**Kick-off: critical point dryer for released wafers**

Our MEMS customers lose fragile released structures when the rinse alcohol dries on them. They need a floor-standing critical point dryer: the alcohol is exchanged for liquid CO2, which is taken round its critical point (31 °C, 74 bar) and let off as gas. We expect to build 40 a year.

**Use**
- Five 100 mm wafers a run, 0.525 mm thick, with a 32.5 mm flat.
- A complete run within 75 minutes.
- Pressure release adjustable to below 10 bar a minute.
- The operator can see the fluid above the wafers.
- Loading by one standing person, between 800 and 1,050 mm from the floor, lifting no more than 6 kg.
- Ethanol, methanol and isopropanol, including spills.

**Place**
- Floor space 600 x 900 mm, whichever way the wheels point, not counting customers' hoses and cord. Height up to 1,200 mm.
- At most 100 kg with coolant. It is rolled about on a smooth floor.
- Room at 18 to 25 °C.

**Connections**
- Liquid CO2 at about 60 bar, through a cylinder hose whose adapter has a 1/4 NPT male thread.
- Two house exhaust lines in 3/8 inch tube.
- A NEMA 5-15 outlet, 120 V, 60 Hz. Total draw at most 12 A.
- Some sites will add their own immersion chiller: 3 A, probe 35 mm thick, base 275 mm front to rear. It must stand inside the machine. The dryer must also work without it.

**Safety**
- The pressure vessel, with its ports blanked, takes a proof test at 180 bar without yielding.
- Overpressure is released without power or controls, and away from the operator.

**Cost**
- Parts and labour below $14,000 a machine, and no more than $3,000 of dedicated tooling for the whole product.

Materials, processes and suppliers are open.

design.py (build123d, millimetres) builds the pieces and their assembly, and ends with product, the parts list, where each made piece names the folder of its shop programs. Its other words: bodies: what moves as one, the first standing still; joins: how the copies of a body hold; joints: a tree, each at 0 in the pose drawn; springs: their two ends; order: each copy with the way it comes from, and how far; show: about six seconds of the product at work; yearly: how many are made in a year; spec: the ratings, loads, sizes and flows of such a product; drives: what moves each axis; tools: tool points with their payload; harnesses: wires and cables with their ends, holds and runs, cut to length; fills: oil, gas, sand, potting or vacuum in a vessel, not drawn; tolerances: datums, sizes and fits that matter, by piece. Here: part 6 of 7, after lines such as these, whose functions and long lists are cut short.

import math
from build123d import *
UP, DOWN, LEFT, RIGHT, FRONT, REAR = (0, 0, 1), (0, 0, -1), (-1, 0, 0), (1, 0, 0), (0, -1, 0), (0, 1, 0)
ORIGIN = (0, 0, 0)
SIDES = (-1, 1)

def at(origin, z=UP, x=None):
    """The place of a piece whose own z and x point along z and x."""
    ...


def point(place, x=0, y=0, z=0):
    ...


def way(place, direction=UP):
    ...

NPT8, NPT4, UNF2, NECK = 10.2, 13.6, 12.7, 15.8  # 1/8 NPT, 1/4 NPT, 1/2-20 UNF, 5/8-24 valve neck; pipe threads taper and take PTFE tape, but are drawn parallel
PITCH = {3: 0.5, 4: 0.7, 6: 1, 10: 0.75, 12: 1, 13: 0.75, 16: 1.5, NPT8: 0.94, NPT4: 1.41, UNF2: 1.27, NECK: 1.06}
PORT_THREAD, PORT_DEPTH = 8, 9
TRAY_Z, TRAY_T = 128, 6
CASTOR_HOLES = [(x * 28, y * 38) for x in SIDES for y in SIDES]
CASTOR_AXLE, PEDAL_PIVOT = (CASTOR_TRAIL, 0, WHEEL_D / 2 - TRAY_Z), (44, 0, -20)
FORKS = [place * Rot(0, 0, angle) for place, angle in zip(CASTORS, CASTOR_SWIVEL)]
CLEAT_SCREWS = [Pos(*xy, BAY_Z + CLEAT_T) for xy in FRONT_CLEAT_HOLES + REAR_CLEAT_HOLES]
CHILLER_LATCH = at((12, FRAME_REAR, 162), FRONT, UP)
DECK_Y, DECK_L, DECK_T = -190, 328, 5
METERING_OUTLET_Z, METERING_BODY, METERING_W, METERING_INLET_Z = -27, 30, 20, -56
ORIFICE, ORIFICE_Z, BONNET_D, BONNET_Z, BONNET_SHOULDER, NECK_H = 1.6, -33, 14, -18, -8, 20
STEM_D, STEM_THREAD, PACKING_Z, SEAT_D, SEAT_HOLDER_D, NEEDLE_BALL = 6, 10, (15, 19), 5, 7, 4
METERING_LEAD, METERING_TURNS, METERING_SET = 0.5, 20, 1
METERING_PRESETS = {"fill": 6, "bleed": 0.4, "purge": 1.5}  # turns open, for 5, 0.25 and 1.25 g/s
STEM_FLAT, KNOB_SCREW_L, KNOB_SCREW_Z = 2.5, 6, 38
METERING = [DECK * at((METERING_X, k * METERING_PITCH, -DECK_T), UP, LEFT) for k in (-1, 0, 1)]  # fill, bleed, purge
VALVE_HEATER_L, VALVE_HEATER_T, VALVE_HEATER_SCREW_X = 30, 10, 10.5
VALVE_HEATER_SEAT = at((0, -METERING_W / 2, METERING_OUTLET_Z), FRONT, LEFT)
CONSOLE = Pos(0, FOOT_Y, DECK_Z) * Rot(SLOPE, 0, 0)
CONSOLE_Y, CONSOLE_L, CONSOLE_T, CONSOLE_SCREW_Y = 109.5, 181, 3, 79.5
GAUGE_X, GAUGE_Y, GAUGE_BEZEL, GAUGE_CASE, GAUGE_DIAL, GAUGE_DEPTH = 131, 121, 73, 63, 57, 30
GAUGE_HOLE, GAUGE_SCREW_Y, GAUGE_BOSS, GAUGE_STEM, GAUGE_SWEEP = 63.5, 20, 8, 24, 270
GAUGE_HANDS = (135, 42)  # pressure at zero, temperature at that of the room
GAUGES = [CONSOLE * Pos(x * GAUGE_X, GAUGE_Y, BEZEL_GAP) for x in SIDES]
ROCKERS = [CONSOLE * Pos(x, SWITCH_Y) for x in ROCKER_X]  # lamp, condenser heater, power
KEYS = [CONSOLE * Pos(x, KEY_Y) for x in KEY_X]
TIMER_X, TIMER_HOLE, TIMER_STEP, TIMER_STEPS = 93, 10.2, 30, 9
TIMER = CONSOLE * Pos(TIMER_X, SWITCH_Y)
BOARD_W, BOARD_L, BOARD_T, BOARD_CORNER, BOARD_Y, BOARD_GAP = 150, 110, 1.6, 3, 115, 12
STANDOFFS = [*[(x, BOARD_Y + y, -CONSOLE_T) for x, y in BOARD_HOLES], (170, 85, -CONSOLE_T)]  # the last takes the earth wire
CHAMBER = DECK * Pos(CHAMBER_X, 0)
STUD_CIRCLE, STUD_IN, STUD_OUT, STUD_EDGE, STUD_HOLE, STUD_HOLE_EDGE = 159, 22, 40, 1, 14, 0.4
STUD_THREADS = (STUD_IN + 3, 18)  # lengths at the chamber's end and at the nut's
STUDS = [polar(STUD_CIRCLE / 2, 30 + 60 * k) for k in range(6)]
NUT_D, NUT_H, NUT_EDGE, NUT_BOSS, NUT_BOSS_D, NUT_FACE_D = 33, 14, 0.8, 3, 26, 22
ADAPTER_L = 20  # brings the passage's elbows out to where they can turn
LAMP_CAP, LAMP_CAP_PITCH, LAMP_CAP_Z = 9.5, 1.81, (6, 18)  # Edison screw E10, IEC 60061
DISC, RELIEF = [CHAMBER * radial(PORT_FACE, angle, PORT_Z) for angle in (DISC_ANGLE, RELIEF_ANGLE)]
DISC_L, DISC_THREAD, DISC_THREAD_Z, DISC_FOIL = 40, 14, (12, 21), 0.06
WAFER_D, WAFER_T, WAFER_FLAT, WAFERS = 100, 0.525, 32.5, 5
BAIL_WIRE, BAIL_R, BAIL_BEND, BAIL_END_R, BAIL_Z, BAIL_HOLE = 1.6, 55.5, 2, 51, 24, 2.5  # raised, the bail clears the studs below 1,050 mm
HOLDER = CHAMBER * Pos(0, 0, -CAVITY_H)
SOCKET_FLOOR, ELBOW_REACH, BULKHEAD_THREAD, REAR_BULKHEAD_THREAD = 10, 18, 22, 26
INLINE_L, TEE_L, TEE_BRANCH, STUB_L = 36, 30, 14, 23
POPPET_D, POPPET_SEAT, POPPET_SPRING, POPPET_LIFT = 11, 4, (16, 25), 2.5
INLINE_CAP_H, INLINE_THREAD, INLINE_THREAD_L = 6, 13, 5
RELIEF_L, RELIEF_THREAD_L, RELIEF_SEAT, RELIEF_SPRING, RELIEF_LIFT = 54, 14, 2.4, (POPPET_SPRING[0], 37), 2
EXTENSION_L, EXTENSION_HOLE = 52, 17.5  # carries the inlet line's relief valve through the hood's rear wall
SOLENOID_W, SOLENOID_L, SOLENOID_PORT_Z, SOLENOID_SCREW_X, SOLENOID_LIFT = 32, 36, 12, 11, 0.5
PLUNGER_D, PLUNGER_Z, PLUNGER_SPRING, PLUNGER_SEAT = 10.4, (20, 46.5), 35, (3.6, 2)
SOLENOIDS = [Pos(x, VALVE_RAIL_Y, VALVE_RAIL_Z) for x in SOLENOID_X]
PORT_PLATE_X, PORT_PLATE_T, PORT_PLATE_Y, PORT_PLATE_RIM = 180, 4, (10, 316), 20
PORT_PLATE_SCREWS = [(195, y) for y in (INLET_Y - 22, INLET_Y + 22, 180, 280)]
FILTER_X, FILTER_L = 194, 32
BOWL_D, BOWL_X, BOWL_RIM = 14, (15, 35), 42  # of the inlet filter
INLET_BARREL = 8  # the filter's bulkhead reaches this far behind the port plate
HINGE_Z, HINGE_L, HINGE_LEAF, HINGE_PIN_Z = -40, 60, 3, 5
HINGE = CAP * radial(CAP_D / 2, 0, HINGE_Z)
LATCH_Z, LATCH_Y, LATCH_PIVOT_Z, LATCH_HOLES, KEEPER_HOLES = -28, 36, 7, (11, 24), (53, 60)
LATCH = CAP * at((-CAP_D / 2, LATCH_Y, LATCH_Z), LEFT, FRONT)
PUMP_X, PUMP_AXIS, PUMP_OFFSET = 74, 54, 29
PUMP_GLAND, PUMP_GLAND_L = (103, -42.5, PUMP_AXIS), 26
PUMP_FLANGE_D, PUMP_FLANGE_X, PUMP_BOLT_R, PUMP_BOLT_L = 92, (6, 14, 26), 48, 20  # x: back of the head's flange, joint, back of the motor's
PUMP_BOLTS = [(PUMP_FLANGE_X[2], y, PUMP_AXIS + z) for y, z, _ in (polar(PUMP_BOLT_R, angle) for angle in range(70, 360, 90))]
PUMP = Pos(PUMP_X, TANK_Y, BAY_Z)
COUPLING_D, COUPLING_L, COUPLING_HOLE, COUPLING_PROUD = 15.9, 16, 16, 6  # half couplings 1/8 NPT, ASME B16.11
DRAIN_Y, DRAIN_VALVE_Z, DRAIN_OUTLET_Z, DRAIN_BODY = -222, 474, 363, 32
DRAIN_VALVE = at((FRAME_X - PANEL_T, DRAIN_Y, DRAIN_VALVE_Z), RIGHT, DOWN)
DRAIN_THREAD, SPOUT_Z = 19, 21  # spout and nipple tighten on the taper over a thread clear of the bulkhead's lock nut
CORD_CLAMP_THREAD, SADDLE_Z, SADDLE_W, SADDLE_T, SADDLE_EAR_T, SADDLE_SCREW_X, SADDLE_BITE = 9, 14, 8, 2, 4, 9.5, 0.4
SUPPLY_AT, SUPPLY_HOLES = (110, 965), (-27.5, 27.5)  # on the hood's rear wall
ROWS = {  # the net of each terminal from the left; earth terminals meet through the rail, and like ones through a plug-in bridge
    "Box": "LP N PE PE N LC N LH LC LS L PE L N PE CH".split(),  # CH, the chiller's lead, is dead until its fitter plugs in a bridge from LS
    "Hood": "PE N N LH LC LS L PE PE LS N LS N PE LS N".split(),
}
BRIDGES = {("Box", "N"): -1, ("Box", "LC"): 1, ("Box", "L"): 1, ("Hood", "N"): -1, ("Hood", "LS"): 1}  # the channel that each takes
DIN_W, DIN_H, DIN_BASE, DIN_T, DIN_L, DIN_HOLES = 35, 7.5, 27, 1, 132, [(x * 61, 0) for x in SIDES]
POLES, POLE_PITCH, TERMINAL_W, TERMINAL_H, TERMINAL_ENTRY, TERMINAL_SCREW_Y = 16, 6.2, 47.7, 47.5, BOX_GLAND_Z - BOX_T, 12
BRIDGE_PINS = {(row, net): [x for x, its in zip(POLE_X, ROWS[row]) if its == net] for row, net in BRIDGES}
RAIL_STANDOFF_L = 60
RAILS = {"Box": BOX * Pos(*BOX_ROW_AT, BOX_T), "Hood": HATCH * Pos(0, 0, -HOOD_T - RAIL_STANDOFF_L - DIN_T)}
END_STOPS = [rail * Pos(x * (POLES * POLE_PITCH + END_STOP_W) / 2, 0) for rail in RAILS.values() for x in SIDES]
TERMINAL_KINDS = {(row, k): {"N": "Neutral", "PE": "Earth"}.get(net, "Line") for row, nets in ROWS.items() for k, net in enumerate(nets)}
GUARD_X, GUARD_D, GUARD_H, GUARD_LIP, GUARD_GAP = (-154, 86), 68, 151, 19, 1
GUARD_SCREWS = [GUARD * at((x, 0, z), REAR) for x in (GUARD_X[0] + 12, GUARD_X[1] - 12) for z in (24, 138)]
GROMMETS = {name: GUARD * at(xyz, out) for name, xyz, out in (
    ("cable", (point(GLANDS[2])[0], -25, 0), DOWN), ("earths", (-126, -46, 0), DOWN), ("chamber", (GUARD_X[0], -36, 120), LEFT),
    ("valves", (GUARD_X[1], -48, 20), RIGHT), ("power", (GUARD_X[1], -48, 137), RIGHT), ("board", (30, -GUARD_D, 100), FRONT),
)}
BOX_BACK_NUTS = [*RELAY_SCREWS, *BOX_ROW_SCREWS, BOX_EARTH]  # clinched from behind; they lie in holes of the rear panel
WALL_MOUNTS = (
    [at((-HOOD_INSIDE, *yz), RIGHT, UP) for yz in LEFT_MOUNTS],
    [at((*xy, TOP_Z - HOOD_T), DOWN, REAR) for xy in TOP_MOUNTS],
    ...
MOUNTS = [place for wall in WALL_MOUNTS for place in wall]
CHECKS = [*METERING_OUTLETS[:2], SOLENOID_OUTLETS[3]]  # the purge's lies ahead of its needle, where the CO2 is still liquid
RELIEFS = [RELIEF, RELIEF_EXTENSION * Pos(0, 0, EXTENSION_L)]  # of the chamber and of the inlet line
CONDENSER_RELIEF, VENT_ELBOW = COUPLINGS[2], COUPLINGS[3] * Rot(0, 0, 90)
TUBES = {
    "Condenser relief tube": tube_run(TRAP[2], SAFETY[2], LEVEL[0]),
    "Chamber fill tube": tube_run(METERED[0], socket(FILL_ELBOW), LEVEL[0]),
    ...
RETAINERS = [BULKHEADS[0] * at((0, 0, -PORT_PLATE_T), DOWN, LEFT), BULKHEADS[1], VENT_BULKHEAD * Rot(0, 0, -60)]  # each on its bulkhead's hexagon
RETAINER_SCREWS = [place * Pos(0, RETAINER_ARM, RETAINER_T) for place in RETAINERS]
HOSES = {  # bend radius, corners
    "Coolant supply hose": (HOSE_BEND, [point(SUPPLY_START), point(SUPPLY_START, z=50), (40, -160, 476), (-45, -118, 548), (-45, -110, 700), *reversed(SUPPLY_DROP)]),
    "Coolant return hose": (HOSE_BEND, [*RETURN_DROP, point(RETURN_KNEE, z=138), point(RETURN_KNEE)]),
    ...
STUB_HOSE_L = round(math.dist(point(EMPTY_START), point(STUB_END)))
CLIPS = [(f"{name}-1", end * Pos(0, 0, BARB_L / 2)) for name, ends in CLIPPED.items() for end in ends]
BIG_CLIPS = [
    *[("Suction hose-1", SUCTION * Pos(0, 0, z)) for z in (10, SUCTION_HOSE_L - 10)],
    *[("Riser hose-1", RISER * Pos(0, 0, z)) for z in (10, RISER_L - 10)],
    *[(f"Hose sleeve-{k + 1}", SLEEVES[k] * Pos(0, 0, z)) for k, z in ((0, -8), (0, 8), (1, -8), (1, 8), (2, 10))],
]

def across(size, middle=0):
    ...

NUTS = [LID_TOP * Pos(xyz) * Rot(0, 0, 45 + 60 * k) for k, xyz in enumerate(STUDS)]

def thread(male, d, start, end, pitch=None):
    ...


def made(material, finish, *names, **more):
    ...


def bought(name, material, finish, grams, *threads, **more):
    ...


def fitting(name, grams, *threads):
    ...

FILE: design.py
def inline_unit(body, cap, name, length, grams, thread_l=INLINE_THREAD_L):
    rim = length - INLINE_CAP_H
    return {
        body: fitting(name, grams[0], MALE_NPT8, thread(False, INLINE_THREAD, rim, rim - thread_l)),
        cap: fitting(name, grams[1], thread(True, INLINE_THREAD, rim, rim - INLINE_THREAD_L), thread(False, NPT8, length, length - PORT_DEPTH)),
    }


def standard(name, *pieces):
    return {piece: {"bought": name, "finish": "stainless steel"} for piece in pieces}


WHITE_PAINT, WHITE_PP, WHITE_PVC, BLACK, RED_HOSE = "#eeece4 paint", "#f1f0ec plastic", "#e9e4d8 plastic", "black plastic", "#a3352b rubber"
MALE_NPT8, MALE_NPT4 = thread(True, NPT8, 0, -PORT_THREAD), thread(True, NPT4, 0, -PORT_THREAD)
CASTOR = "swivel castor with brake, 100 x 30 grey rubber, plate 92 x 76, 70 kg"
SOLENOID = "solenoid valve 2/2 for liquid CO2, normally closed, 1.0 orifice, 1/8 NPT, 150 bar, opens against 120 bar, 24 V DC 8 W"
METERING_VALVE = "angle metering valve, 316, 1.6 orifice, 1 degree needle, 20 turns, vented seat, PTFE packing, 207 bar"
CHECK_VALVE = "poppet check valve 1/8 NPT, 316, cracks at 0.02 bar (1/3 psi), 207 bar"
RELIEF_VALVE = "inline relief valve 1/8 NPT, 316, 2.4 mm seat, set to 107 bar (1550 psi)"
LOW_RELIEF_VALVE = "inline relief valve 1/8 NPT, 316, 4 mm seat, opens at 1 bar"
INLINE_FILTER = "inline filter 1/8 NPT, sintered 316, 2 micron, 207 bar"
TEE_FILTER = "tee-type filter 1/4 NPT, sintered 316, 0.5 micron, 207 bar"
THIMBLE = "micrometer thimble 22 x 25 with cap, for a metering valve"
MAG_PUMP = "magnetic-drive centrifugal pump with motor, 120 V 60 Hz 90 W, 3000 rpm, thermal cut-out"
PRESSURE_GAUGE = "panel pressure gauge 63, 0 to 2000 psi, 316 Bourdon tube, 1/8 in tube end"
THERMOMETER = "panel dial thermometer 63 with capillary, -30 to 60 C"
ROCKER = "lit rocker switch 31 x 14.5, snap-in, 16 A 125 V"
KEY = "board key switch 12.3 x 17 with LED, momentary, 24 V 50 mA"
TIMER_SWITCH = "rotary switch, 9 positions, 1 pole, M10 bush, solder lugs"
TIMER_KNOB = "push-on skirted pointer knob 23 x 18 with cap, 6 mm flatted shaft"
SAFETY_HEAD = "inline bursting disc unit, nickel disc 1850 psi, 1/8 NPT male x female"
BALL_VALVE = "panel ball valve, angle pattern, 316 with PTFE seats, 1/8 NPT"
PLASTIC_HINGE = "plastic butt hinge 60 x 41"
DRAW_LATCH = "over-centre draw latch 53 x 18, stainless"
CORD_GRIP = "two-screw cord clamp M16 x 1.5, cable 7 to 9 mm"
TERMINAL_TYPES = {
    "Line": ("feed-through screw terminal for a 35 mm rail, 4 mm2, 32 A, grey", "grey plastic"),
    "Neutral": ("feed-through screw terminal for a 35 mm rail, 4 mm2, 32 A, blue", "blue plastic"),
    "Earth": ("earthing screw terminal for a 35 mm rail, 4 mm2, green-yellow", "green plastic"),
}
SMALL_HOSE, LARGE_HOSE = "braided silicone hose 14 x 8, 9 bar", "braided silicone hose 21 x 14, 6 bar"

PIECES = {
    **made("mild steel S235", WHITE_PAINT, "Tray", "Front left post", "Front right post", "Rear left post", "Rear right post", "Left rim", "Right rim", "End rim", "Left rail", "Right rail", "End rail"),
    **made("aluminium 5052-H32", WHITE_PAINT, "Side panel", "Rear panel"),
    **made("aluminium 5052-H32", "aluminium", "Inlet box", "Inlet cover"),
    **made("aluminium 5052-H32", "#f7f7f5 paint", "Deck plate", "Console plate"),
    **made("PP", WHITE_PP, "Hood left", "Hood right", "Hood front", "Hood rear", "Hood deck", "Hood slope", "Hood top", "Hood block", "Hood hatch", "Front cleat", "Rear cleat"),
    **made("stainless steel 316L", "stainless steel", "Chamber", threads=[thread(False, UNF2, (x, y, 0), (x, y, -STUD_IN)) for x, y, _ in STUDS]),
    **made("stainless steel 316L", "stainless steel", *TUBES, "Holder handle"),
    **made("stainless steel 17-4PH", "stainless steel", "Lid"),  # H1150, yield 725 MPa: 107 bar gives 270 MPa beside the window
    **made("stainless steel 17-4PH", "stainless steel", "Stud", threads=[thread(True, UNF2, -STUD_IN, STUD_THREADS[0] - STUD_IN), thread(True, UNF2, STUD_OUT - STUD_THREADS[1], STUD_OUT)]),
    **made("stainless steel 303", "stainless steel", "Lid nut", threads=[thread(False, UNF2, 0, NUT_H)]),
    **made("stainless steel 304", "stainless steel", "Lid handle", "Carrier", "Pillar", "Cleat sleeve", "Lamp bracket", "Valve rail", "Port plate", "Gauge clamp", "Tank foot", "Tank stay", "Valve plate"),
    **made("stainless steel 304", "stainless steel", "Condenser shell", "Condenser top", "Condenser bottom", "Condenser baffle", "Condenser ear", "Condenser lug"),
    **made("PTFE", "white plastic", "Window gasket", "Wafer holder", "Spacer ring", "Holder cover"),
    **made("rubber EPDM", "black rubber", "Deck seal"),
    **made("quartz glass", "clear", "Window"),
    **made("PVC", WHITE_PVC, "Tank floor", "Tank vessel", "Tank shell"),
    **made("PA12", WHITE_PVC, "Cap front", "Cap rear"),
    **made("galvanised steel DX51D", "zinc steel", "Electrical box", "Box cover"),
    **made("FR4", "green", "Control board"),
    **made("PEEK", "#b5a688 plastic", "Window seat"),
    **made("aluminium 5052-H32", "aluminium", "Terminal guard", "Drip roof"),
    **made("stainless steel 304", "stainless steel", "Bulkhead retainer"),
    "Castor plate": bought(CASTOR, "zinc steel", "zinc steel", 200),
    "Castor fork": bought(CASTOR, "zinc steel", "zinc steel", 280),
    "Castor wheel": bought(CASTOR, "rubber", "#5a5a55 rubber", 210),
    "Castor pedal": bought(CASTOR, "zinc steel", "zinc steel", 40),
    **dict.fromkeys(("Castor washer", "Ear washer"), bought("spring lock washer M6, DIN 127 B, 6.1 x 11.8 x 1.6", "zinc steel", "zinc steel", 0.9)),
    "Panel catch": bought("spring clip catch 26 x 14 for a lift-off panel", "zinc steel", "zinc steel", 18),
    "Hood insert": {"bought": "INSERT M3x6"},
    "Lid seal": bought("O-ring 123 x 3.5, PTFE-jacketed silicone", "silicone", "white plastic", 6),
    "Chamber lagging": bought("closed-cell foam insulating tape 50 x 3, self-adhesive, wound", "foam", "#232323 rubber", 32),
    "Wafer": bought("silicon wafer 100 x 0.525", "silicon", "#55586a plastic", 10, prop=True),
    "Cartridge heater": fitting("cartridge heater 6.35 x 38 with 1/8 NPT bush, moisture-sealed leads, 120 V 100 W", 25, MALE_NPT8),
    "Temperature probe": fitting("temperature probe Pt100 class A, 6 x 24, 1/8 NPT", 17, MALE_NPT8),
    "Thermometer bulb": fitting("thermometer bulb 6 x 24 with 1/8 NPT union", 17, MALE_NPT8),
    "Safety thermostat": bought("sealed bimetal disc thermostat with M4 stud and potted leads, 50 C, opens when hot, 10 A 125 V AC", "bakelite", BLACK, 9, thread(True, 4, 0, -6)),
    "Pressure transmitter": fitting("pressure transmitter 1/8 NPT, 0 to 160 bar, 4-20 mA, cable", 85, MALE_NPT8),
    "Disc union": fitting(SAFETY_HEAD, 30, MALE_NPT8, thread(True, DISC_THREAD, *DISC_THREAD_Z, 1)),
    "Disc ring": bought(SAFETY_HEAD, "copper", "copper", 0.8),
    "Bursting disc": bought(SAFETY_HEAD, "nickel", "nickel", 1),
    "Disc holder": fitting(SAFETY_HEAD, 48, thread(False, DISC_THREAD, *DISC_THREAD_Z, 1), thread(False, NPT8, DISC_L, DISC_L - PORT_DEPTH)),
    **inline_unit("Relief valve", "Relief cap", RELIEF_VALVE, RELIEF_L, (82, 14), RELIEF_THREAD_L),
    "Relief poppet": fitting(RELIEF_VALVE, 4),
    "Relief spring": fitting(RELIEF_VALVE, 3.3),
    "Relief adjuster": fitting(RELIEF_VALVE, 3.8, thread(True, INLINE_THREAD, RELIEF_SPRING[1], RELIEF_SPRING[1] + 4)),
    "Lamp holder": bought("panel lamp holder E10, M12 x 1", "brass", "nickel", 14, thread(True, 12, -1.5, 18), thread(False, LAMP_CAP, *LAMP_CAP_Z, LAMP_CAP_PITCH)),
    "Lamp holder nut": bought("panel nut M12 x 1", "brass", "nickel", 2, thread(False, 12, 0, 2.5)),
    "Lamp": bought("tubular bulb E10 24 V 5 W", "glass", "clear", 3, thread(True, LAMP_CAP, *LAMP_CAP_Z, LAMP_CAP_PITCH)),
    "Metering valve": fitting(METERING_VALVE, 125, thread(False, BONNET_D, BONNET_SHOULDER, BONNET_Z, 1), thread(False, NPT8, (METERING_BODY / 2, 0, METERING_OUTLET_Z), (METERING_BODY / 2 - PORT_THREAD, 0, METERING_OUTLET_Z)), thread(False, 4, *[point(VALVE_HEATER_SEAT, VALVE_HEATER_SCREW_X, z=z) for z in (0, -7)])),
    "Metering bonnet": fitting(METERING_VALVE, 42, thread(True, NECK, 0, NECK_H), thread(True, BONNET_D, BONNET_SHOULDER, BONNET_Z, 1), thread(False, STEM_THREAD, BONNET_Z, 10, METERING_LEAD)),
    "Metering packing": bought(METERING_VALVE, "PTFE", "white plastic", 0.4),
    "Metering packing washer": bought(METERING_VALVE, "PTFE", "white plastic", 0.1),
    "Metering stem": fitting(METERING_VALVE, 21, thread(True, STEM_THREAD, 10, 33, METERING_LEAD), thread(False, SEAT_HOLDER_D, 10, 15, 0.5)),
    "Metering seat holder": fitting(METERING_VALVE, 3.6, thread(True, SEAT_HOLDER_D, 10, 15, 0.5)),
    "Metering seat": bought(METERING_VALVE, "PCTFE", "white plastic", 0.07),
    "Metering needle": fitting(METERING_VALVE, 0.4),
    "Metering ball": fitting(METERING_VALVE, 0.3),
    "Metering spring": fitting(METERING_VALVE, 0.5),
    "Metering panel nut": fitting("round panel nut 5/8-24", 3, thread(False, NECK, DECK_T, DECK_T + 4)),
    "Metering barrel": bought("micrometer barrel for a metering valve, 5/8-24", "aluminium", "#16171a paint", 10, thread(False, NECK, 9, NECK_H)),
    "Metering knob": bought(THIMBLE, "aluminium", "#16171a paint", 12, thread(False, 3, (0, -STEM_D / 2, KNOB_SCREW_Z), (0, -10.5, KNOB_SCREW_Z))),
    "Metering knob cap": bought(THIMBLE, "aluminium", "aluminium", 1),
    **inline_unit("Check valve", "Check cap", CHECK_VALVE, INLINE_L, (34, 10)),
    "Check poppet": fitting(CHECK_VALVE, 4),
    "Check spring": fitting(CHECK_VALVE, 0.07),
    **inline_unit("Condenser relief valve", "Condenser relief cap", LOW_RELIEF_VALVE, INLINE_L, (34, 10)),
    "Condenser relief poppet": fitting(LOW_RELIEF_VALVE, 4),
    "Condenser relief spring": fitting(LOW_RELIEF_VALVE, 0.4),
    **inline_unit("Outlet filter", "Outlet filter cap", INLINE_FILTER, INLINE_L, (41, 11)),
    "Outlet filter element": fitting(INLINE_FILTER, 2.7),
    **dict.fromkeys(("Supply tee", "Gauge tee"), fitting("street tee 1/8 NPT with 1/8 in tube branch, 316", 40, MALE_NPT8, thread(False, NPT8, TEE_L, TEE_L - PORT_DEPTH))),
    "Port plug": fitting("hexagon plug 1/8 NPT, 316", 10, MALE_NPT8),
    "Cool restrictor": fitting("orifice adapter 1/8 NPT male x female, 0.4 orifice, 316", 22, MALE_NPT8, thread(False, NPT8, ADAPTER_L, ADAPTER_L - PORT_DEPTH)),
    "Pipe adapter": fitting("pipe adapter 1/8 NPT male x female, 316", 22, MALE_NPT8, thread(False, NPT8, ADAPTER_L, ADAPTER_L - PORT_DEPTH)),
    "Relief extension": fitting("long pipe adapter 1/8 NPT male x female, 52 long, 316", 64, MALE_NPT8, thread(False, NPT8, EXTENSION_L, EXTENSION_L - PORT_DEPTH)),
    "Tube elbow": fitting("twin-ferrule male elbow, 1/8 in tube x 1/8 NPT, 316", 32, MALE_NPT8),
    "Tube connector": fitting("twin-ferrule male connector, 1/8 in tube x 1/8 NPT, 316", 20, MALE_NPT8),
    "Large elbow": fitting("twin-ferrule male elbow, 6 mm tube x 1/8 NPT, 316", 40, MALE_NPT8),
    "Large connector": fitting("twin-ferrule male connector, 6 mm tube x 1/8 NPT, 316", 28, MALE_NPT8),
    "Tube stub": fitting("male tube stub, 6 mm x 1/8 NPT, 316", 12, MALE_NPT8),
    "Union elbow": fitting("twin-ferrule union elbow, 6 mm tube, 316", 45),
    "Hose elbow": fitting("elbow hose barb 1/8 NPT, hose 8 mm, 316", 28, MALE_NPT8),
    "Hose barb": fitting("hose barb 1/8 NPT, hose 8 mm, 316", 15, MALE_NPT8),
    "Tube bulkhead": fitting("twin-ferrule bulkhead elbow, 1/8 in tube x 1/4 NPT, 316", 56, thread(True, NPT4, 0, -BULKHEAD_THREAD)),
    "Hose bulkhead": fitting("bulkhead elbow hose barb 1/4 NPT, hose 8 mm, 316", 53, thread(True, NPT4, 0, -BULKHEAD_THREAD)),
    "Rear bulkhead": fitting("long twin-ferrule bulkhead elbow, 6 mm tube x 1/4 NPT, 316", 68, thread(True, NPT4, 0, -REAR_BULKHEAD_THREAD)),
    "Inlet bulkhead": fitting(
        "bulkhead adapter 1/4 NPT male x 1/8 NPT female, 5/8-24 barrel, 316", 41, thread(True, NECK, -PORT_PLATE_T, INLET_BARREL),
        thread(True, NPT4, PORT_PLATE_X - FILTER_X, PORT_PLATE_X - FILTER_X - PORT_THREAD), thread(False, NPT8, INLET_BARREL, INLET_BARREL - PORT_DEPTH)),
    "Inlet bulkhead nut": fitting("hexagon panel nut 5/8-24", 9, thread(False, NECK, 0, 5)),
    "Bulkhead nut": fitting("bulkhead lock nut 1/4 NPS", 7, thread(False, NPT4, 0, 5)),
    "Inlet filter": fitting(TEE_FILTER, 205, thread(False, NPT4, 0, PORT_DEPTH), thread(False, NPT4, FILTER_L, FILTER_L - PORT_DEPTH), thread(False, BOWL_D, *[(x, 0, FILTER_L / 2) for x in (BOWL_RIM, BOWL_X[1])], 1)),
    "Inlet filter cap": fitting(TEE_FILTER, 45, thread(True, BOWL_D, BOWL_RIM, BOWL_X[1], 1)),
    "Inlet filter element": fitting(TEE_FILTER, 3.4),
    "Exhaust connector": fitting("twin-ferrule female connector, 3/8 in tube x 1/4 NPT, 316", 35, thread(False, NPT4, 0, PORT_DEPTH)),
    "Inlet adapter": fitting("cylinder hose adapter 1/4 NPT, 316", 115, MALE_NPT4),
    "Solenoid valve": fitting(
        SOLENOID, 210,
        *[thread(False, NPT8, (0, s * SOLENOID_L / 2, SOLENOID_PORT_Z), (0, s * (SOLENOID_L / 2 - PORT_DEPTH), SOLENOID_PORT_Z)) for s in SIDES],
        *[thread(False, 4, (s * SOLENOID_SCREW_X, 0, 0), (s * SOLENOID_SCREW_X, 0, 7)) for s in SIDES]),
    "Solenoid core": bought(SOLENOID, "stainless steel 430", "stainless steel", 19),
    "Solenoid coil": bought(SOLENOID, "steel", BLACK, 60),
    "Solenoid winding": bought(SOLENOID, "copper", "copper", 65),
    "Solenoid plunger": bought(SOLENOID, "stainless steel 430", "stainless steel", 15),
    "Solenoid seat": bought(SOLENOID, "PCTFE", "white plastic", 0.04),
    "Solenoid spring": fitting(SOLENOID, 0.2),
    "Valve heater": bought("sealed PTC heater block 30 x 20 x 10, 120 V 40 W, self-regulating at 40 C, with an earth lead on the block", "aluminium", "aluminium", 18),
    "Pressure gauge": bought(PRESSURE_GAUGE, "steel", "black paint", 150, *[thread(False, 4, (0, s * GAUGE_SCREW_Y, -GAUGE_DEPTH), (0, s * GAUGE_SCREW_Y, 8 - GAUGE_DEPTH)) for s in SIDES]),
    "Pressure dial": bought(PRESSURE_GAUGE, "aluminium", "white paint", 6),
    "Pressure pointer": bought(PRESSURE_GAUGE, "aluminium", "black paint", 0.3),
    "Pressure gauge glass": bought(PRESSURE_GAUGE, "PC", "clear", 6),
    "Thermometer": bought(THERMOMETER, "steel", "black paint", 140, *[thread(False, 4, (0, s * GAUGE_SCREW_Y, -GAUGE_DEPTH), (0, s * GAUGE_SCREW_Y, 8 - GAUGE_DEPTH)) for s in SIDES]),
    "Thermometer dial": bought(THERMOMETER, "aluminium", "white paint", 6),
    "Thermometer pointer": bought(THERMOMETER, "aluminium", "black paint", 0.3),
    "Thermometer glass": bought(THERMOMETER, "PC", "clear", 6),
    "Thermometer capillary": bought("annealed capillary tube 1.5 x 0.5, sold coiled on the thermometer", "copper", "copper", 6, flexible=True),
    "Bezel gasket": bought("foam panel gasket 72 x 63.5 x 2 for a 63 gauge", "foam", "black rubber", 0.3),
    "Rocker switch": bought(ROCKER, "PA6", BLACK, 7),
    "Rocker": bought(ROCKER, "PC", "#c4262e plastic", 1),
    "Rocker boot": bought("push-on insulating boot for a 28 x 11 case, flame-retardant", "silicone rubber", "black rubber", 7),
    "Rocker cover": bought("splash cover 39.5 x 23 x 7.5, built up from clear silicone sheet", "silicone rubber", "clear", 4),
    "Key cover": bought("splash cover 126 x 28 x 4.5, built up from clear silicone sheet", "silicone rubber", "clear", 7),
    "Deck bead": bought("silicone sealant", "silicone rubber", "#f7f7f5 rubber", 4),
    "Console bead": bought("silicone sealant", "silicone rubber", "#f7f7f5 rubber", 2),
    "Key switch": bought(KEY, "PA6", BLACK, 2),
    "Key cap": bought(KEY, "ABS", BLACK, 1),
    "Timer switch": bought(TIMER_SWITCH, "PA6", BLACK, 12, thread(True, 10, -CONSOLE_T, 4)),
    "Timer shaft": bought(TIMER_SWITCH, "PA6", BLACK, 1),
    "Timer nut": bought("panel nut M10 x 0.75", "brass", "nickel", 1.3, thread(False, 10, 0, 2.2)),
    "Timer knob": bought(TIMER_KNOB, "ABS", BLACK, 3),
    "Timer knob cap": bought(TIMER_KNOB, "aluminium", "aluminium", 0.3),
    "Board standoff": fitting("concealed-head clinch standoff M3 x 12", 2, thread(False, 3, -BOARD_GAP, 8 - BOARD_GAP)),
    "Tank lagging": bought("closed-cell pipe lagging 114 x 13", "foam", "black rubber", 160),
    "Tank nipple": bought("long hose nipple 1/4 NPT, hose 14 mm", "PP", BLACK, 7, MALE_NPT4),
    "Tank sensor": fitting("temperature probe Pt100 with lagging neck, 1/4 NPT", 50, MALE_NPT4),
    "Hinge fixed leaf": bought(PLASTIC_HINGE, "PA6", WHITE_PVC, 7),
    "Hinge moving leaf": bought(PLASTIC_HINGE, "PA6", WHITE_PVC, 5),
    "Latch base": fitting(DRAW_LATCH, 5),
    "Latch lever": fitting(DRAW_LATCH, 9),
    "Latch keeper": fitting("keeper for a draw latch, stainless", 3),
    "Pump motor": bought(MAG_PUMP, "aluminium", "#a01c38 paint", 430),
    "Pump stator": bought(MAG_PUMP, "electrical steel M400-50A", "steel", 500),
    "Pump winding": bought(MAG_PUMP, "copper", "copper", 290),
    "Pump rotor": bought(MAG_PUMP, "electrical steel M400-50A", "steel", 270),
    "Pump outer race": bought(MAG_PUMP, "steel", "steel", 9),
    "Pump inner race": bought(MAG_PUMP, "steel", "steel", 4),
    "Pump drive magnet": bought(MAG_PUMP, "steel", "blackened steel", 220),
    "Pump can": bought(MAG_PUMP, "PP", BLACK, 30),
    "Pump seal": bought(MAG_PUMP, "EPDM rubber", "black rubber", 1.4),
    "Pump bolt": fitting(MAG_PUMP, 2.9, thread(True, 4, 0, -PUMP_BOLT_L)),
    "Pump end bell": bought(MAG_PUMP, "aluminium", "black paint", 230, thread(False, 16, PUMP_GLAND, point(at(PUMP_GLAND, REAR), z=9))),
    "Pump gland": bought(MAG_PUMP, "PA6", "#a9adb5 plastic", 8, thread(True, 16, 0, -8)),
    "Pump foot": bought(MAG_PUMP, "steel", "black paint", 320),
    "Pump head": bought(MAG_PUMP, "PP", BLACK, 80, *[thread(False, 4, *[(x, y, z) for x in PUMP_FLANGE_X[:2]]) for _, y, z in PUMP_BOLTS]),
    "Pump impeller": bought(MAG_PUMP, "PP", "white plastic", 60),
    "Pump washer": bought("spring lock washer M4, DIN 127 B, 4.1 x 7.6 x 0.9", "zinc steel", "zinc steel", 0.2),
    "Pump lagging": bought("foam insulating tape 50 x 3, wound", "foam", "#232323 rubber", 45),
    "Suction hose": bought(LARGE_HOSE, "silicone", RED_HOSE, 12),
    "Riser hose": bought(LARGE_HOSE + ", 154 long", "silicone", RED_HOSE, 34),
    "Hose sleeve": bought(LARGE_HOSE + ", 30 long", "silicone", RED_HOSE, 7),
    **{name: bought(f"{SMALL_HOSE}, {length} long", "silicone", RED_HOSE, round(0.12 * length)) for name, (_, corners) in HOSES.items() for length in [round(sum(map(math.dist, corners, corners[1:])))]},
    "Tank stub hose": bought(f"{SMALL_HOSE}, {STUB_HOSE_L} long", "silicone", RED_HOSE, 5),
    "Hose knee": bought("barbed elbow connector, hose 8 mm", "PP", BLACK, 3),
    "Hose reducer": bought("reducing hose connector 14 to 8", "PP", BLACK, 3),
    "Hose clip": bought("nylon ratchet hose clip 14", "PA6", BLACK, 1, flexible=True),
    "Large hose clip": bought("nylon ratchet hose clip 21", "PA6", BLACK, 1.5, flexible=True),
    "Half coupling": bought("weld-in half coupling 1/8 NPT, 304, 15.9 x 16", "stainless steel 304", "stainless steel", 16, thread(False, NPT8, 0, -COUPLING_L)),
    "Condenser heater": bought("band heater 114 x 22 with clamp, 120 V 250 W, with thermostat and thermal fuse", "stainless steel 304", "stainless steel", 150),
    "Condenser jacket": bought("foil-faced foam pipe wrap, wound", "foam", "aluminium", 90),
    "Jacket tie": bought("stainless cable tie 3 x 450", "stainless steel 304", "stainless steel", 4),
    "Lagging tie": bought("nylon cable tie 3 x 250", "PA6", "white plastic", 1),
    "Drain valve": fitting(BALL_VALVE, 130, thread(True, NECK, 0, 12), thread(False, NPT8, -DRAIN_BODY, PORT_THREAD - DRAIN_BODY), thread(False, NPT8, (DRAIN_BODY / 2, 0, -DRAIN_BODY / 2), (DRAIN_BODY / 2 - PORT_THREAD, 0, -DRAIN_BODY / 2))),
    "Drain valve ball": fitting(BALL_VALVE, 14),
    "Drain valve nut": fitting("hexagon panel nut 5/8-24", 9, thread(False, NECK, 0, 5)),
    "Drain lever": bought("push-on nylon wing handle 74 for a ball valve", "PA6", BLACK, 12),
    "Drain bulkhead": fitting("bulkhead hose barb 1/4 NPT, hose 8 mm, 316", 62, thread(True, NPT4, 0, -DRAIN_THREAD)),
    "Drain nipple": fitting("self-sealing coupling nipple, female 1/4 NPT", 18, thread(False, NPT4, 0, PORT_DEPTH)),
    "Drain spout": fitting("female elbow 1/4 NPT x 1/4 in tube, 316", 45, thread(False, NPT4, 0, 10)),
    "Power supply": bought("enclosed power supply 24 V 50 W, 2.2 A, 99 x 82 x 30", "aluminium", "aluminium", 230, *[thread(False, 3, (x, 0, 0), (x, 0, 5)) for x in SUPPLY_HOLES]),
    "Solid state relay": bought("zero-crossing solid state relay 58 x 45, 10 A 120 V AC, 24 V DC control", "PBT-GF30", BLACK, 100),
    "DIN rail": bought("slotted top-hat rail 35 x 7.5, IEC 60715, 132 long", "zinc steel", "zinc steel", 48),
    "Rail standoff": bought("hexagon standoff M4 x 60, female both ends", "brass", "nickel", 16, thread(False, 4, 0, RAIL_STANDOFF_L)),
    **{f"{kind} terminal": bought(name, "PA6 V0", finish, 7) for kind, (name, finish) in TERMINAL_TYPES.items()},
    **{f"{kind} terminal bar": bought(name, "brass", "nickel", 6) for kind, (name, _) in TERMINAL_TYPES.items()},
    **{f"{row} bridge {net}": bought(f"insulated plug-in bridge for rail terminals, pitch 6.2, 32 A, cut for {net} in the {row.lower()}", "copper", "red plastic", round(0.5 + 0.08 * (pins[-1] - pins[0]), 1)) for (row, net), pins in BRIDGE_PINS.items()},
    "End stop": bought("screw-on end clamp for a 35 mm rail, 6 wide", "PA6 V0", "grey plastic", 7),
    "Mains plug": bought("moulded mains plug NEMA 5-15P on its cord, 125 V 13 A", "PVC", BLACK, 27),
    "Cable gland": bought("nickel-plated cord gland M16 x 1.5, cable 5 to 9 mm", "brass", "nickel", 24, thread(True, 16, 0, -7)),
    "Cord clamp": bought(CORD_GRIP, "zinc", "zinc steel", 26, thread(True, 16, 0, -CORD_CLAMP_THREAD), *[thread(False, 3, *[(x * SADDLE_SCREW_X, -y, SADDLE_Z) for y in (0, SADDLE_EAR_T)]) for x in SIDES]),
    "Cord saddle": bought(CORD_GRIP, "zinc steel", "zinc steel", 5),
    "Saddle screw": bought(CORD_GRIP, "zinc steel", "zinc steel", 1, thread(True, 3, 0, -16)),
    "Cable clip": bought("screw-on nylon loop clamp for 7.6 mm cable", "PA6", BLACK, 1),
    "Tie mount": bought("screw-on nylon cable tie mount 16 x 11 x 7", "PA6", "white plastic", 0.7),
    "Tall tie mount": bought("screw-on nylon stand-off cable tie mount 16 x 11 x 20", "PA6", "white plastic", 2.8),
    "Earth washer": bought("toothed lock washer M4, DIN 6797 A", "zinc steel", "zinc steel", 0.11),
    "Console earth washer": bought("toothed lock washer M3, DIN 6797 A", "zinc steel", "zinc steel", 0.06),
    "Deck earth washer": bought("toothed lock washer M3, DIN 6797 A, stainless", "stainless steel 304", "stainless steel", 0.06),
    "Grommet": bought("quick-fit open grommet, bore 12, for a 16 hole in 1.5 sheet", "EPDM rubber", "black rubber", 1),
    "Gland insert": bought("reducing seal for a cord gland M16, cable 4 to 6 mm", "rubber", "black rubber", 0.6),
    "Gland nut": bought("gland lock nut M16 x 1.5", "brass", "nickel", 3, thread(False, 16, 0, 3)),
    "Circuit breaker": bought("push-to-reset thermal circuit breaker 13 A 125 V, M10 bush", "bakelite", BLACK, 16, thread(True, 10, 0, 8)),
    "Breaker nut": bought("knurled panel nut M10 x 0.75", "brass", "nickel", 1.3, thread(False, 10, 0, 2.2)),
    **standard("ISO7380 M4x6", "Box screw", "Cover screw", "Inlet cover screw", "Catch screw", "Clip screw", "Bonding screw", "DIN rail screw", "Side panel screw", "Rear panel screw", "Roof screw"),
    **standard("ISO7380 M4x8", "Lamp screw", "Gauge screw", "Foot screw", "Pump screw", "Lug screw", "Relay screw", "Valve rail screw", "Stay post screw", "Strip screw", "Port plate screw", "Retainer screw"),

    **standard("ISO7380 M4x10", "Solenoid screw"),
    **standard("ISO7380 M4x16", "Valve heater screw", "Earth screw"),
    **standard("ISO10642 M4x10", "Handle screw"),
    **standard("ISO10642 M4x20", "Standoff screw", "Guard screw"),
    **standard("ISO7380 M3x5", "Chiller latch screw"),
    **standard("ISO7380 M3x8", "Board screw", "Console earth screw", "Deck earth screw"),
    **standard("ISO7380 M3x10", "Hatch screw"),
    **standard("ISO7380 M3x16", "Supply screw"),
    **standard("ISO10642 M3x10", "Deck screw", "Console screw"),
    **standard("ISO10642 M6x16", "Cleat screw", "Pillar screw"),
    **standard("ISO4762 M6x10", "Castor screw", "Ear screw"),
    **standard("ISO4762 M6x16", "Carrier screw"),
    **standard("ISO4026 M3x6", "Knob screw"),
    **standard("ISO4032 M4", "Earth nut"),
    **standard("CLINCH M3", "Chiller latch nut"),
    **standard("CLINCH M4", "Box nut", "Cover nut", "Inlet cover nut", "Box back nut", "Guard nut"),
    **standard("TAPPING 2.9x6.5", "Latch screw", "Keeper screw"),
    **standard("TAPPING 2.9x9.5", "Hinge screw", "Mount screw"),
    **standard("TAPPING 4.2x13", "Tank screw", "Stay tank screw"),
    **standard("TAPPING 4.2x16", "Cap screw"),
    **standard("TAPPING 4.8x22", "Hood screw"),
}


# Bodies and joints

def copies(name, last, first=1):
    return [f"{name}-{k}" for k in range(first, last + 1)]


def terminal(row, k, part="terminal"):
    """The copy in place k of a row."""
    kind = TERMINAL_KINDS[row, k]
    like = [pole for pole, its in TERMINAL_KINDS.items() if its == kind]
    return f"{kind} {part}-{like.index((row, k)) + 1}"


def joint(name, kind, body, place, spot=ORIGIN, axis=UP, on="frame", **more):
    return {"name": name, "type": kind, "on": on, "moves": body, "at": point(place, *spot), "axis": way(place, axis), **more}


def spring(copy, place, fixed_z, body, moving_z):
    return {"copy": copy, "from": ["frame", point(place, z=fixed_z)], "to": [body, point(place, z=moving_z)]}


VALVES = ("cool", "fill", "bleed", "purge")
NEEDLES = VALVES[1:]
POPPET_PARTS = ("valve", "cap", "poppet", "spring")
SOLENOID_PARTS = ("valve", "core", "coil", "winding", "plunger", "seat", "spring")
FILTER_PARTS = ("filter", "filter cap", "filter element")
PUMP_PARTS = ("motor", "stator", "winding", "rotor", "end bell", "gland", "foot", "drive magnet", "can", "seal", "head", "impeller")
SWITCHES, STEPS = ("lamp", "condenser", "power"), ("cool", "fill", "purge", "heat", "bleed", "vent")
STEM_PARTS = ("stem", "seat holder", "seat", "needle", "ball", "spring")
NEEDLE_OPEN = 360 * (METERING_TURNS - METERING_SET)
NEEDLE_SET = {f"{name} metering": 360 * (turns - METERING_SET) for name, turns in METERING_PRESETS.items()}
LID_LIFT, HOLDER_LIFT = 140, 74
NUT_OFF = 360 * math.ceil((LID_LIFT + NUT_H) / PITCH[UNF2])
NUTS_OFF = {f"nut {k}": NUT_OFF for k in range(1, 7)}

BODIES = {
    "frame": ["Tray-1"],
    "lid": ["Lid-1", "Window seat-2", "Window gasket-2", "Window-2", *copies("Lid handle", 2), *copies("Handle screw", 4)],
    "holder": ["Wafer holder-1", "Holder cover-1", *copies("Spacer ring", WAFERS + 1), *copies("Wafer", WAFERS)],
    "bail": ["Holder handle-1"],
    **{f"lid nut {k}": [f"Lid nut-{k}"] for k in range(1, 7)},
    **{f"{name} needle": [*[f"Metering {part}-{k}" for part in (*STEM_PARTS, "knob", "knob cap")], f"Knob screw-{k}"] for k, name in enumerate(NEEDLES, 1)},
    **{f"{name} plunger": [f"Solenoid plunger-{k}", f"Solenoid seat-{k}"] for k, name in enumerate(VALVES, 1)},
    **{f"{name} poppet": [f"Check poppet-{k}"] for k, name in enumerate(NEEDLES, 1)},
    "relief poppet": ["Relief poppet-1"],
    "inlet relief poppet": ["Relief poppet-2"],
    "condenser poppet": ["Condenser relief poppet-1"],
    "impeller": ["Pump impeller-1", "Pump drive magnet-1", "Pump rotor-1", *copies("Pump inner race", 2)],
    "pressure pointer": ["Pressure pointer-1"],
    "thermometer pointer": ["Thermometer pointer-1"],
    **{f"{name} rocker": [f"Rocker-{k}"] for k, name in enumerate(SWITCHES, 1)},
    **{f"{name} key cap": [f"Key cap-{k}"] for k, name in enumerate(STEPS, 1)},
    "timer knob": ["Timer shaft-1", "Timer knob-1", "Timer knob cap-1"],
    "drain lever": ["Drain valve ball-1", "Drain lever-1"],
    "cap front": ["Cap front-1", "Hinge moving leaf-1", "Latch keeper-1", *copies("Hinge screw", 2), *copies("Keeper screw", 2)],
    "cap latch lever": ["Latch lever-1"],
    "chiller latch lever": ["Latch lever-2"],
    **{f"castor {part} {k}": [f"Castor {part}-{k}"] for k in range(1, 5) for part in ("fork", "wheel", "pedal")},
}

JOINTS = [
    *[joint(f"nut {k}", "screw", f"lid nut {k}", place, pitch=PITCH[UNF2], range=[0, NUT_OFF], comes_out=True) for k, place in enumerate(NUTS, 1)],
    joint("lid lift", "slide", "lid", CHAMBER, range=[0, LID_LIFT], after=NUTS_OFF, comes_out=True, holds_by="hand"),
    joint("holder lift", "slide", "holder", HOLDER, range=[0, HOLDER_LIFT], after={**NUTS_OFF, "lid lift": LID_LIFT}, comes_out=True, holds_by="hand"),
    joint("bail swing", "hinge", "bail", HOLDER, (0, 0, BAIL_Z), FRONT, "holder", range=[0, 180], after={**NUTS_OFF, "lid lift": LID_LIFT}, slack=True),
    *[joint(f"{name} metering", "screw", f"{name} needle", METERING[k], pitch=METERING_LEAD, range=[-360 * METERING_SET, NEEDLE_OPEN], holds_by=[f"Metering packing-{k + 1}", f"Metering stem-{k + 1}"]) for k, name in enumerate(NEEDLES)],
    *[joint(f"{name} valve", "slide", f"{name} plunger", place, (0, 0, 33), range=[0, SOLENOID_LIFT]) for name, place in zip(VALVES, SOLENOIDS)],
    *[joint(f"{name} check", "slide", f"{name} poppet", place, (0, 0, POPPET_SPRING[0]), range=[0, POPPET_LIFT], holds_by="load") for name, place in zip(NEEDLES, CHECKS)],
    *[joint(name, "slide", f"{name} poppet", place, (0, 0, RELIEF_SPRING[0]), range=[0, RELIEF_LIFT], holds_by="load") for name, place in zip(("relief", "inlet relief"), RELIEFS)],
    joint("condenser relief", "slide", "condenser poppet", CONDENSER_RELIEF, (0, 0, POPPET_SPRING[0]), range=[0, POPPET_LIFT], holds_by="load"),
    joint("pump", "hinge", "impeller", PUMP, (10, 0, PUMP_AXIS), LEFT),
    joint("pressure", "hinge", "pressure pointer", GAUGES[0], (0, 0, -6), DOWN, range=[0, GAUGE_SWEEP], holds_by="load"),
    joint("temperature", "hinge", "thermometer pointer", GAUGES[1], (0, 0, -6), DOWN, range=across(GAUGE_SWEEP, GAUGE_HANDS[1]), holds_by="load"),
    *[joint(f"{name} switch", "hinge", f"{name} rocker", ROCKERS[k], (0, 0, 1), RIGHT, range=[0, 20], holds_by=[f"Rocker switch-{k + 1}", f"Rocker-{k + 1}"]) for k, name in enumerate(SWITCHES)],
    *[joint(f"{name} key", "slide", f"{name} key cap", KEYS[k], axis=DOWN, range=[0, 1], holds_by=[f"Key switch-{k + 1}", f"Key cap-{k + 1}"]) for k, name in enumerate(STEPS)],
    joint("purge timer", "hinge", "timer knob", TIMER, axis=DOWN, range=across(TIMER_STEP * (TIMER_STEPS - 1)), holds_by=["Timer switch-1", "Timer shaft-1"]),
    joint("drain", "hinge", "drain lever", DRAIN_VALVE, axis=DOWN, range=[0, 90], holds_by=["Drain valve-1", "Drain valve ball-1"]),
    *[joint(name, "hinge", f"{name} lever", place, (0, 0, LATCH_PIVOT_Z), FRONT, range=[0, 90], holds_by=[f"Latch base-{k}", f"Latch lever-{k}"]) for k, name, place in ((1, "cap latch", LATCH), (2, "chiller latch", CHILLER_LATCH))],
    joint("tank cap", "hinge", "cap front", HINGE, (0, 0, HINGE_PIN_Z), LEFT, range=[0, 55], after={"cap latch": 90}, holds_by="hand"),
    *[joint(f"swivel {k}", "hinge", f"castor fork {k}", fork, (0, 0, -12)) for k, fork in enumerate(FORKS, 1)],
    *[joint(f"wheel {k}", "hinge", f"castor wheel {k}", fork, CASTOR_AXLE, REAR, f"castor fork {k}") for k, fork in enumerate(FORKS, 1)],
    *[joint(f"brake {k}", "hinge", f"castor pedal {k}", fork, PEDAL_PIVOT, REAR, f"castor fork {k}", range=[0, 20], holds_by=[f"Castor fork-{k}", f"Castor pedal-{k}"]) for k, fork in enumerate(FORKS, 1)],
]

SPRINGS = [
    *[spring(f"Solenoid spring-{k + 1}", SOLENOIDS[k], PLUNGER_Z[1] + SOLENOID_LIFT, f"{name} plunger", PLUNGER_SPRING) for k, name in enumerate(VALVES)],
    *[spring(f"Check spring-{k + 1}", CHECKS[k], POPPET_SPRING[1], f"{name} poppet", POPPET_SPRING[0]) for k, name in enumerate(NEEDLES)],
    spring("Relief spring-1", RELIEF, RELIEF_SPRING[1], "relief poppet", RELIEF_SPRING[0]),
    spring("Relief spring-2", RELIEFS[1], RELIEF_SPRING[1], "inlet relief poppet", RELIEF_SPRING[0]),
    spring("Condenser relief spring-1", CONDENSER_RELIEF, POPPET_SPRING[1], "condenser poppet", POPPET_SPRING[0]),
]


# Joins

POSTS = ["Front left post-1", "Front right post-1", "Rear left post-1", "Rear right post-1"]
HOOD_WRAP = ["Hood front-1", "Hood deck-1", "Hood slope-1", "Hood top-1", "Hood rear-1"]
FERRULES = {  # the fittings at each tube's ends
    "Condenser relief tube": ("Large connector-3", "Rear bulkhead-3"),
    "Chamber fill tube": ("Tube elbow-4", "Tube elbow-1"),
    "Bleed exhaust tube": ("Large elbow-1", "Large connector-1"),
    "Purge exhaust tube": ("Large connector-6", "Large connector-2"),
    "Relief tube": ("Union elbow-2", "Rear bulkhead-2"),
    "Disc tube": ("Union elbow-1", "Rear bulkhead-1"),
    "Gauge tube": ("Gauge tee-1", "Pressure gauge-1"),
    "Purge tube": ("Tube elbow-8", "Metering valve-3"),
    "Bleed tube": ("Tube elbow-7", "Metering valve-2"),
    "Link tube": ("Supply tee-2", "Tube elbow-9"),
    "Fill tube": ("Tube elbow-6", "Metering valve-1"),
    "Cool tube": ("Tube elbow-5", "Tube elbow-2"),
    "Supply tube": ("Tube elbow-12", "Supply tee-1"),
    "Bleed feed tube": ("Tube connector-1", "Tube elbow-10"),
    "Purge feed tube": ("Tube connector-2", "Tube elbow-11"),
    "Cool exhaust tube": ("Tube elbow-3", "Tube bulkhead-1"),
    "Sump tube": ("Large connector-4", "Large connector-5"),
}
BARBS = {  # the barbs in each hose's ends
    "Suction hose": ("Tank nipple-1", "Pump head-1"),
    "Riser hose": ("Pump head-1", "Hose reducer-1"),
    "Coolant supply hose": ("Hose reducer-1", "Hose barb-2"),
    "Coolant return hose": ("Hose barb-1", "Hose knee-1"),
    "Return tail hose": ("Hose knee-1",),
    "Vent hose": ("Hose elbow-1", "Hose bulkhead-1"),
    "Drain hose": ("Hose elbow-2", "Drain bulkhead-1"),
    "Tank stub hose": ("Hose barb-3", "Hose knee-2"),
    "Tank drain hose": ("Hose knee-2", "Drain bulkhead-2"),
}
SLEEVED = ("Coolant supply hose-1", "Coolant return hose-1", "Return tail hose-1")

JOINS = [
    # frame, MIG welded
    *[[piece, "Tray-1", "weld"] for piece in (*POSTS, "Left rim-1", "Right rim-1", *copies("End rim", 2))],
    *[[rail, POSTS[k], "weld"] for rail, ends in (("Left rail-1", (0, 2)), ("Right rail-1", (1, 3)), ("End rail-1", (0, 1)), ("End rail-2", (2, 3))) for k in ends],
    # hood, hot-air welded with filler rod
    *[[wall, side, "weld"] for wall in HOOD_WRAP for side in ("Hood left-1", "Hood right-1")],
    *[[a, b, "weld"] for a, b in zip(HOOD_WRAP, HOOD_WRAP[1:])],
    *[[f"Hood block-{k}", "Hood left-1" if k < 3 else "Hood right-1", "weld"] for k in range(1, 5)],
    *[[insert, f"Hood {wall}-1", "press"] for k, wall in enumerate(("deck", "slope", "rear")) for insert in copies("Hood insert", 4 * k + 4, 4 * k + 1)],  # knurled, and melted in
    # condenser, TIG welded
    *[[piece, "Condenser shell-1", "weld"] for piece in ("Condenser top-1", "Condenser bottom-1", *copies("Condenser ear", 2))],
    ["Condenser baffle-1", "Condenser top-1", "weld"],
    *[[coupling, f"Condenser {end}-1", "weld"] for end, couplings in (("top", copies("Half coupling", 4)), ("bottom", ["Half coupling-5"])) for coupling in couplings],
    ["Condenser heater-1", "Condenser shell-1", "clamp"],
    *[["Condenser jacket-1", f"Condenser {part}-1", "glue"] for part in ("shell", "top", "bottom")],  # self-adhesive
    ["Jacket tie-1", "Condenser jacket-1", "tie"],
    # chamber
    *[[f"Window gasket-{k}", port, kind] for k, port in enumerate(("Chamber-1", "Lid-1"), 1) for kind in ("press", "snap")],  # the window goes in after it, and spreads the barb into its groove
    *[[f"Window-{k}", f"Window gasket-{k}", "press"] for k in (1, 2)],
    *[[f"Spacer ring-{k}", f"Wafer-{k - 1}" if k > 1 else "Wafer holder-1", "rests"] for k in range(1, WAFERS + 2)],
    *[[f"Wafer-{k}", f"Spacer ring-{k}", "rests"] for k in range(1, WAFERS + 1)],
    ["Holder cover-1", f"Spacer ring-{WAFERS + 1}", "rests"],
    ["Deck seal-1", "Deck plate-1", "glue"],  # cut from self-adhesive sheet
    *[["Chamber lagging-1", piece, "glue"] for piece in ("Chamber-1", "Carrier-1")],  # self-adhesive
    # controls
    *[[switch, "Console plate-1", "snap"] for switch in copies("Rocker switch", 3)],
    *[[key, "Control board-1", "solder"] for key in copies("Key switch", 6)],
    *[[standoff, "Console plate-1", "press"] for standoff in copies("Board standoff", len(STANDOFFS))],  # clinched
    [f"Board standoff-{len(STANDOFFS) + 1}", "Deck plate-1", "press"],  # clinched
    *[[f"Rocker boot-{k}", f"Rocker switch-{k + 1}", "press"] for k in (1, 2)],  # stretched over the case
    *[[cover, "Console plate-1", "glue"] for cover in ("Key cover-1", *copies("Rocker cover", 3))],
    *[[f"{plate} bead-1", f"{plate} plate-1", "glue"] for plate in ("Deck", "Console")],
    *[["Thermometer capillary-1", end, "solder"] for end in ("Thermometer-1", "Thermometer bulb-1")],  # sold joined; the bulb is led through the plate first
    *[[grip, shaft, "press"] for grip, shaft in (("Timer knob-1", "Timer shaft-1"), ("Drain lever-1", "Drain valve ball-1"))],  # pushed onto a flat, which takes the torque
    ["Gland insert-1", "Cable gland-5", "press"],  # squeezed by the gland's cap
    # self-clinching nuts: the sheet flows into their undercut
    *[[nut, "Electrical box-1", "press"] for nut in (*copies("Box nut", 4), *copies("Cover nut", 4), *copies("Box back nut", len(BOX_BACK_NUTS)))],
    *[[nut, "Rear panel-1", "press"] for nut in copies("Chiller latch nut", 2)],
    *[[nut, "Terminal guard-1", "press"] for nut in copies("Guard nut", len(GUARD_SCREWS) + 1)],
    # terminal rows
    *[[grommet, "Terminal guard-1", "snap"] for grommet in copies("Grommet", len(GROMMETS))],
    *[[f"End stop-{k + 1}", f"DIN rail-{k // 2 + 1}", "clamp"] for k in range(len(END_STOPS))],
    *[[f"{row} bridge {net}-1", terminal(row, k, "terminal bar"), "press"] for row, net in BRIDGES for k, its in enumerate(ROWS[row]) if its == net],
    # solenoid valves, as sold
    *[[f"Solenoid core-{k}", f"Solenoid valve-{k}", "weld"] for k in range(1, 5)],
    # pump, as sold
    *[[f"Pump {part}-1", "Pump motor-1", "press"] for part in ("stator", "end bell")],
    ["Pump drive magnet-1", "Pump rotor-1", "press"],
    # tank, solvent cemented
    ["Tank vessel-1", "Tank floor-1", "glue"],
    ["Tank shell-1", "Tank floor-1", "glue"],
    ["Tank lagging-1", "Tank vessel-1", "glue"],
    *[[band, "Pump lagging-1", "tie"] for band in copies("Lagging tie", 2)],
    # tubes and hoses
    *[[f"{name}-1", end, "crimp"] for name, ends in FERRULES.items() for end in ends],  # the nut swages two ferrules onto the tube and can be undone
    *[[f"Tube stub-{k}", f"Union elbow-{k}", "crimp"] for k in (1, 2)],
    *[[f"{name}-1", end, "press"] for name, ends in BARBS.items() for end in ends],  # pushed over barbs
    *[[f"Hose sleeve-{k}", held, "press"] for k, held in enumerate(SLEEVED, 1)],  # slid on, and pressed to the hose by their clips
    *[[f"Hose clip-{k}", held, "clamp"] for k, (held, _) in enumerate(CLIPS, 1)],
    *[[f"Large hose clip-{k}", held, "clamp"] for k, (held, _) in enumerate(BIG_CLIPS, 1)],
]


# Order of assembly

def put(pieces, side=None, travel=30, **more):
    return {"put": [pieces] if isinstance(pieces, str) else pieces, **({"from": side, "travel": travel} if side else {}), **more}


def each(name, places, first=1, travel=25):
    """One step for each copy, which comes along its own axis."""
    return [put(f"{name}-{k}", way(place), travel) for k, place in enumerate(places, first)]


def group(name, *steps):
    return {"group": name, "steps": list(steps)}


def terminal_row(row, number, *steps):
    return group(
        f"{row.lower()} terminals",
        put(f"DIN rail-{number}"),
        put(f"End stop-{2 * number - 1}", LEFT),
        *[put([terminal(row, k), terminal(row, k, "terminal bar")], RIGHT, DIN_L) for k in range(POLES)],
        put(f"End stop-{2 * number}", RIGHT),
        put([f"{row} bridge {net}-1" for its, net in BRIDGES if its == row], way(RAILS[row])),
        *steps)


FACE, BEHIND = way(CONSOLE), way(CONSOLE, DOWN)

ORDER = [
    put("Tray-1"),
    put(POSTS, UP),
    put(["Left rim-1", "Left rail-1"], LEFT),
    put(["Right rim-1", "Right rail-1"], RIGHT),
    put(["End rim-1", "End rail-1"], FRONT),
    put(["End rim-2", "End rail-2"], REAR),
    *[put([f"Castor {part}-{k}" for part in ("plate", "fork", "wheel", "pedal")], DOWN) for k in range(1, 5)],
    *[put(copies(f"Castor {part}", 16)[k::4], path=[[0, 0, -11], [x / 2, y / 2, 0], [0, 0, -TRAY_Z]]) for k, (x, y) in enumerate(CASTOR_HOLES) for part in ("washer", "screw")],
    put(["Front cleat-1", "Rear cleat-1"], path=[[0, 0, 40], [0, -30, 0], [-420, 0, 0]]),
    *[put(copies(name, len(CLEAT_SCREWS)), UP, 700) for name in ("Cleat sleeve", "Cleat screw")],
    put(["Panel catch-1", "Cable clip-1"], path=[[0, -30, 30], [-30, 0, 0]]),
    put(["Catch screw-1", "Clip screw-1"], path=[[25, 0, 0], [0, -50, 40], [-60, 0, 0]]),
    put("Drain bulkhead-2", path=[[-20, 0, 0], [0, 0, 40], [90, 0, 0]]),
    put("Bulkhead nut-7", RIGHT),
    put("Drain nipple-1", RIGHT),
    group(
        "valves",
        put("Valve rail-1"),
        *[put([f"Solenoid {part}-{k}" for part in SOLENOID_PARTS], UP) for k in range(1, 5)],
        put(copies("Solenoid screw", 8), DOWN),
        *[put(f"Supply tee-{k}", REAR) for k in (1, 2)],
        *[put([f"Outlet {part}-{k}" for part in FILTER_PARTS], REAR) for k in (1, 2)],
        put([f"Check {part}-3" for part in POPPET_PARTS], FRONT),
        put(copies("Tube elbow", 8, 5), FRONT),
        put(copies("Tube elbow", 11, 9), REAR)),
    put("@valves", UP, 100),
    put([*copies("Valve rail screw", 4), "Earth washer-2", "Earth washer-4"], UP),
    put(["Bonding screw-2", "Bonding screw-4"], UP),
    group(
        "ports",
        put("Port plate-1"),
        *each("Bulkhead retainer", RETAINERS),
        *each("Retainer screw", RETAINER_SCREWS),
        put(["Tube bulkhead-1", "Hose bulkhead-1"], LEFT),
        put(copies("Bulkhead nut", 2), RIGHT)),
    put("@ports", UP, 40),
    put(copies("Port plate screw", len(PORT_PLATE_SCREWS)), path=[[0, 0, 12], [30, 0, 0]]),
    terminal_row("Hood", 2, put(copies("Rail standoff", 2), REAR, 50), put(copies("Strip screw", 2), FRONT)),
    group(
        "guard",
        put("Terminal guard-1"),
        put(copies("Guard nut", len(GUARD_SCREWS) + 1), path=[[0, -10, 0], [0, 0, GUARD_H]]),
        *each("Grommet", GROMMETS.values()),
        put("Earth washer-5", REAR, GUARD_D),
        put("Bonding screw-5", REAR, GUARD_D + 10)),
    group(
        "hood",
        put("Hood left-1"),
        *[put(wall, RIGHT, 420) for wall in HOOD_WRAP],
        put("Hood right-1", RIGHT),
        put(copies("Hood block", 4), DOWN, 60),
        put(copies("Hood insert", 4), UP),
        put(copies("Hood insert", 8, 5), FACE),
        put(copies("Hood insert", 12, 9), REAR),
        *[put([f"{name}-{MOUNTS.index(place) + 1}" for place in wall], path=[[20 * v for v in way(wall[0])], [0, 0, -240]]) for wall in WALL_MOUNTS for name in ("Tie mount", "Mount screw")],
        put("Power supply-1", DOWN, 220),
        put(copies("Supply screw", 2), REAR),
        put("@hood terminals", DOWN, 180),
        put(copies("Standoff screw", 2), REAR),
        put(copies("Rear bulkhead", 3), path=[[0, -30, 0], [10, 0, 0], [0, 0, -130]]),
        put(copies("Bulkhead nut", 5, 3), REAR),
        put(copies("Tall tie mount", 2), DOWN, 70),
        put(copies("Mount screw", len(MOUNTS) + 2, len(MOUNTS) + 1), path=[[0, -35, 0], [0, 0, -70]]),
        put("@guard", path=[[0, -GUARD_D, 0], [0, 0, -240]]),
        put(copies("Guard screw", len(GUARD_SCREWS)), REAR),
        put("Condenser relief tube-1", DOWN, 130)),
    put("@hood", UP, 140),
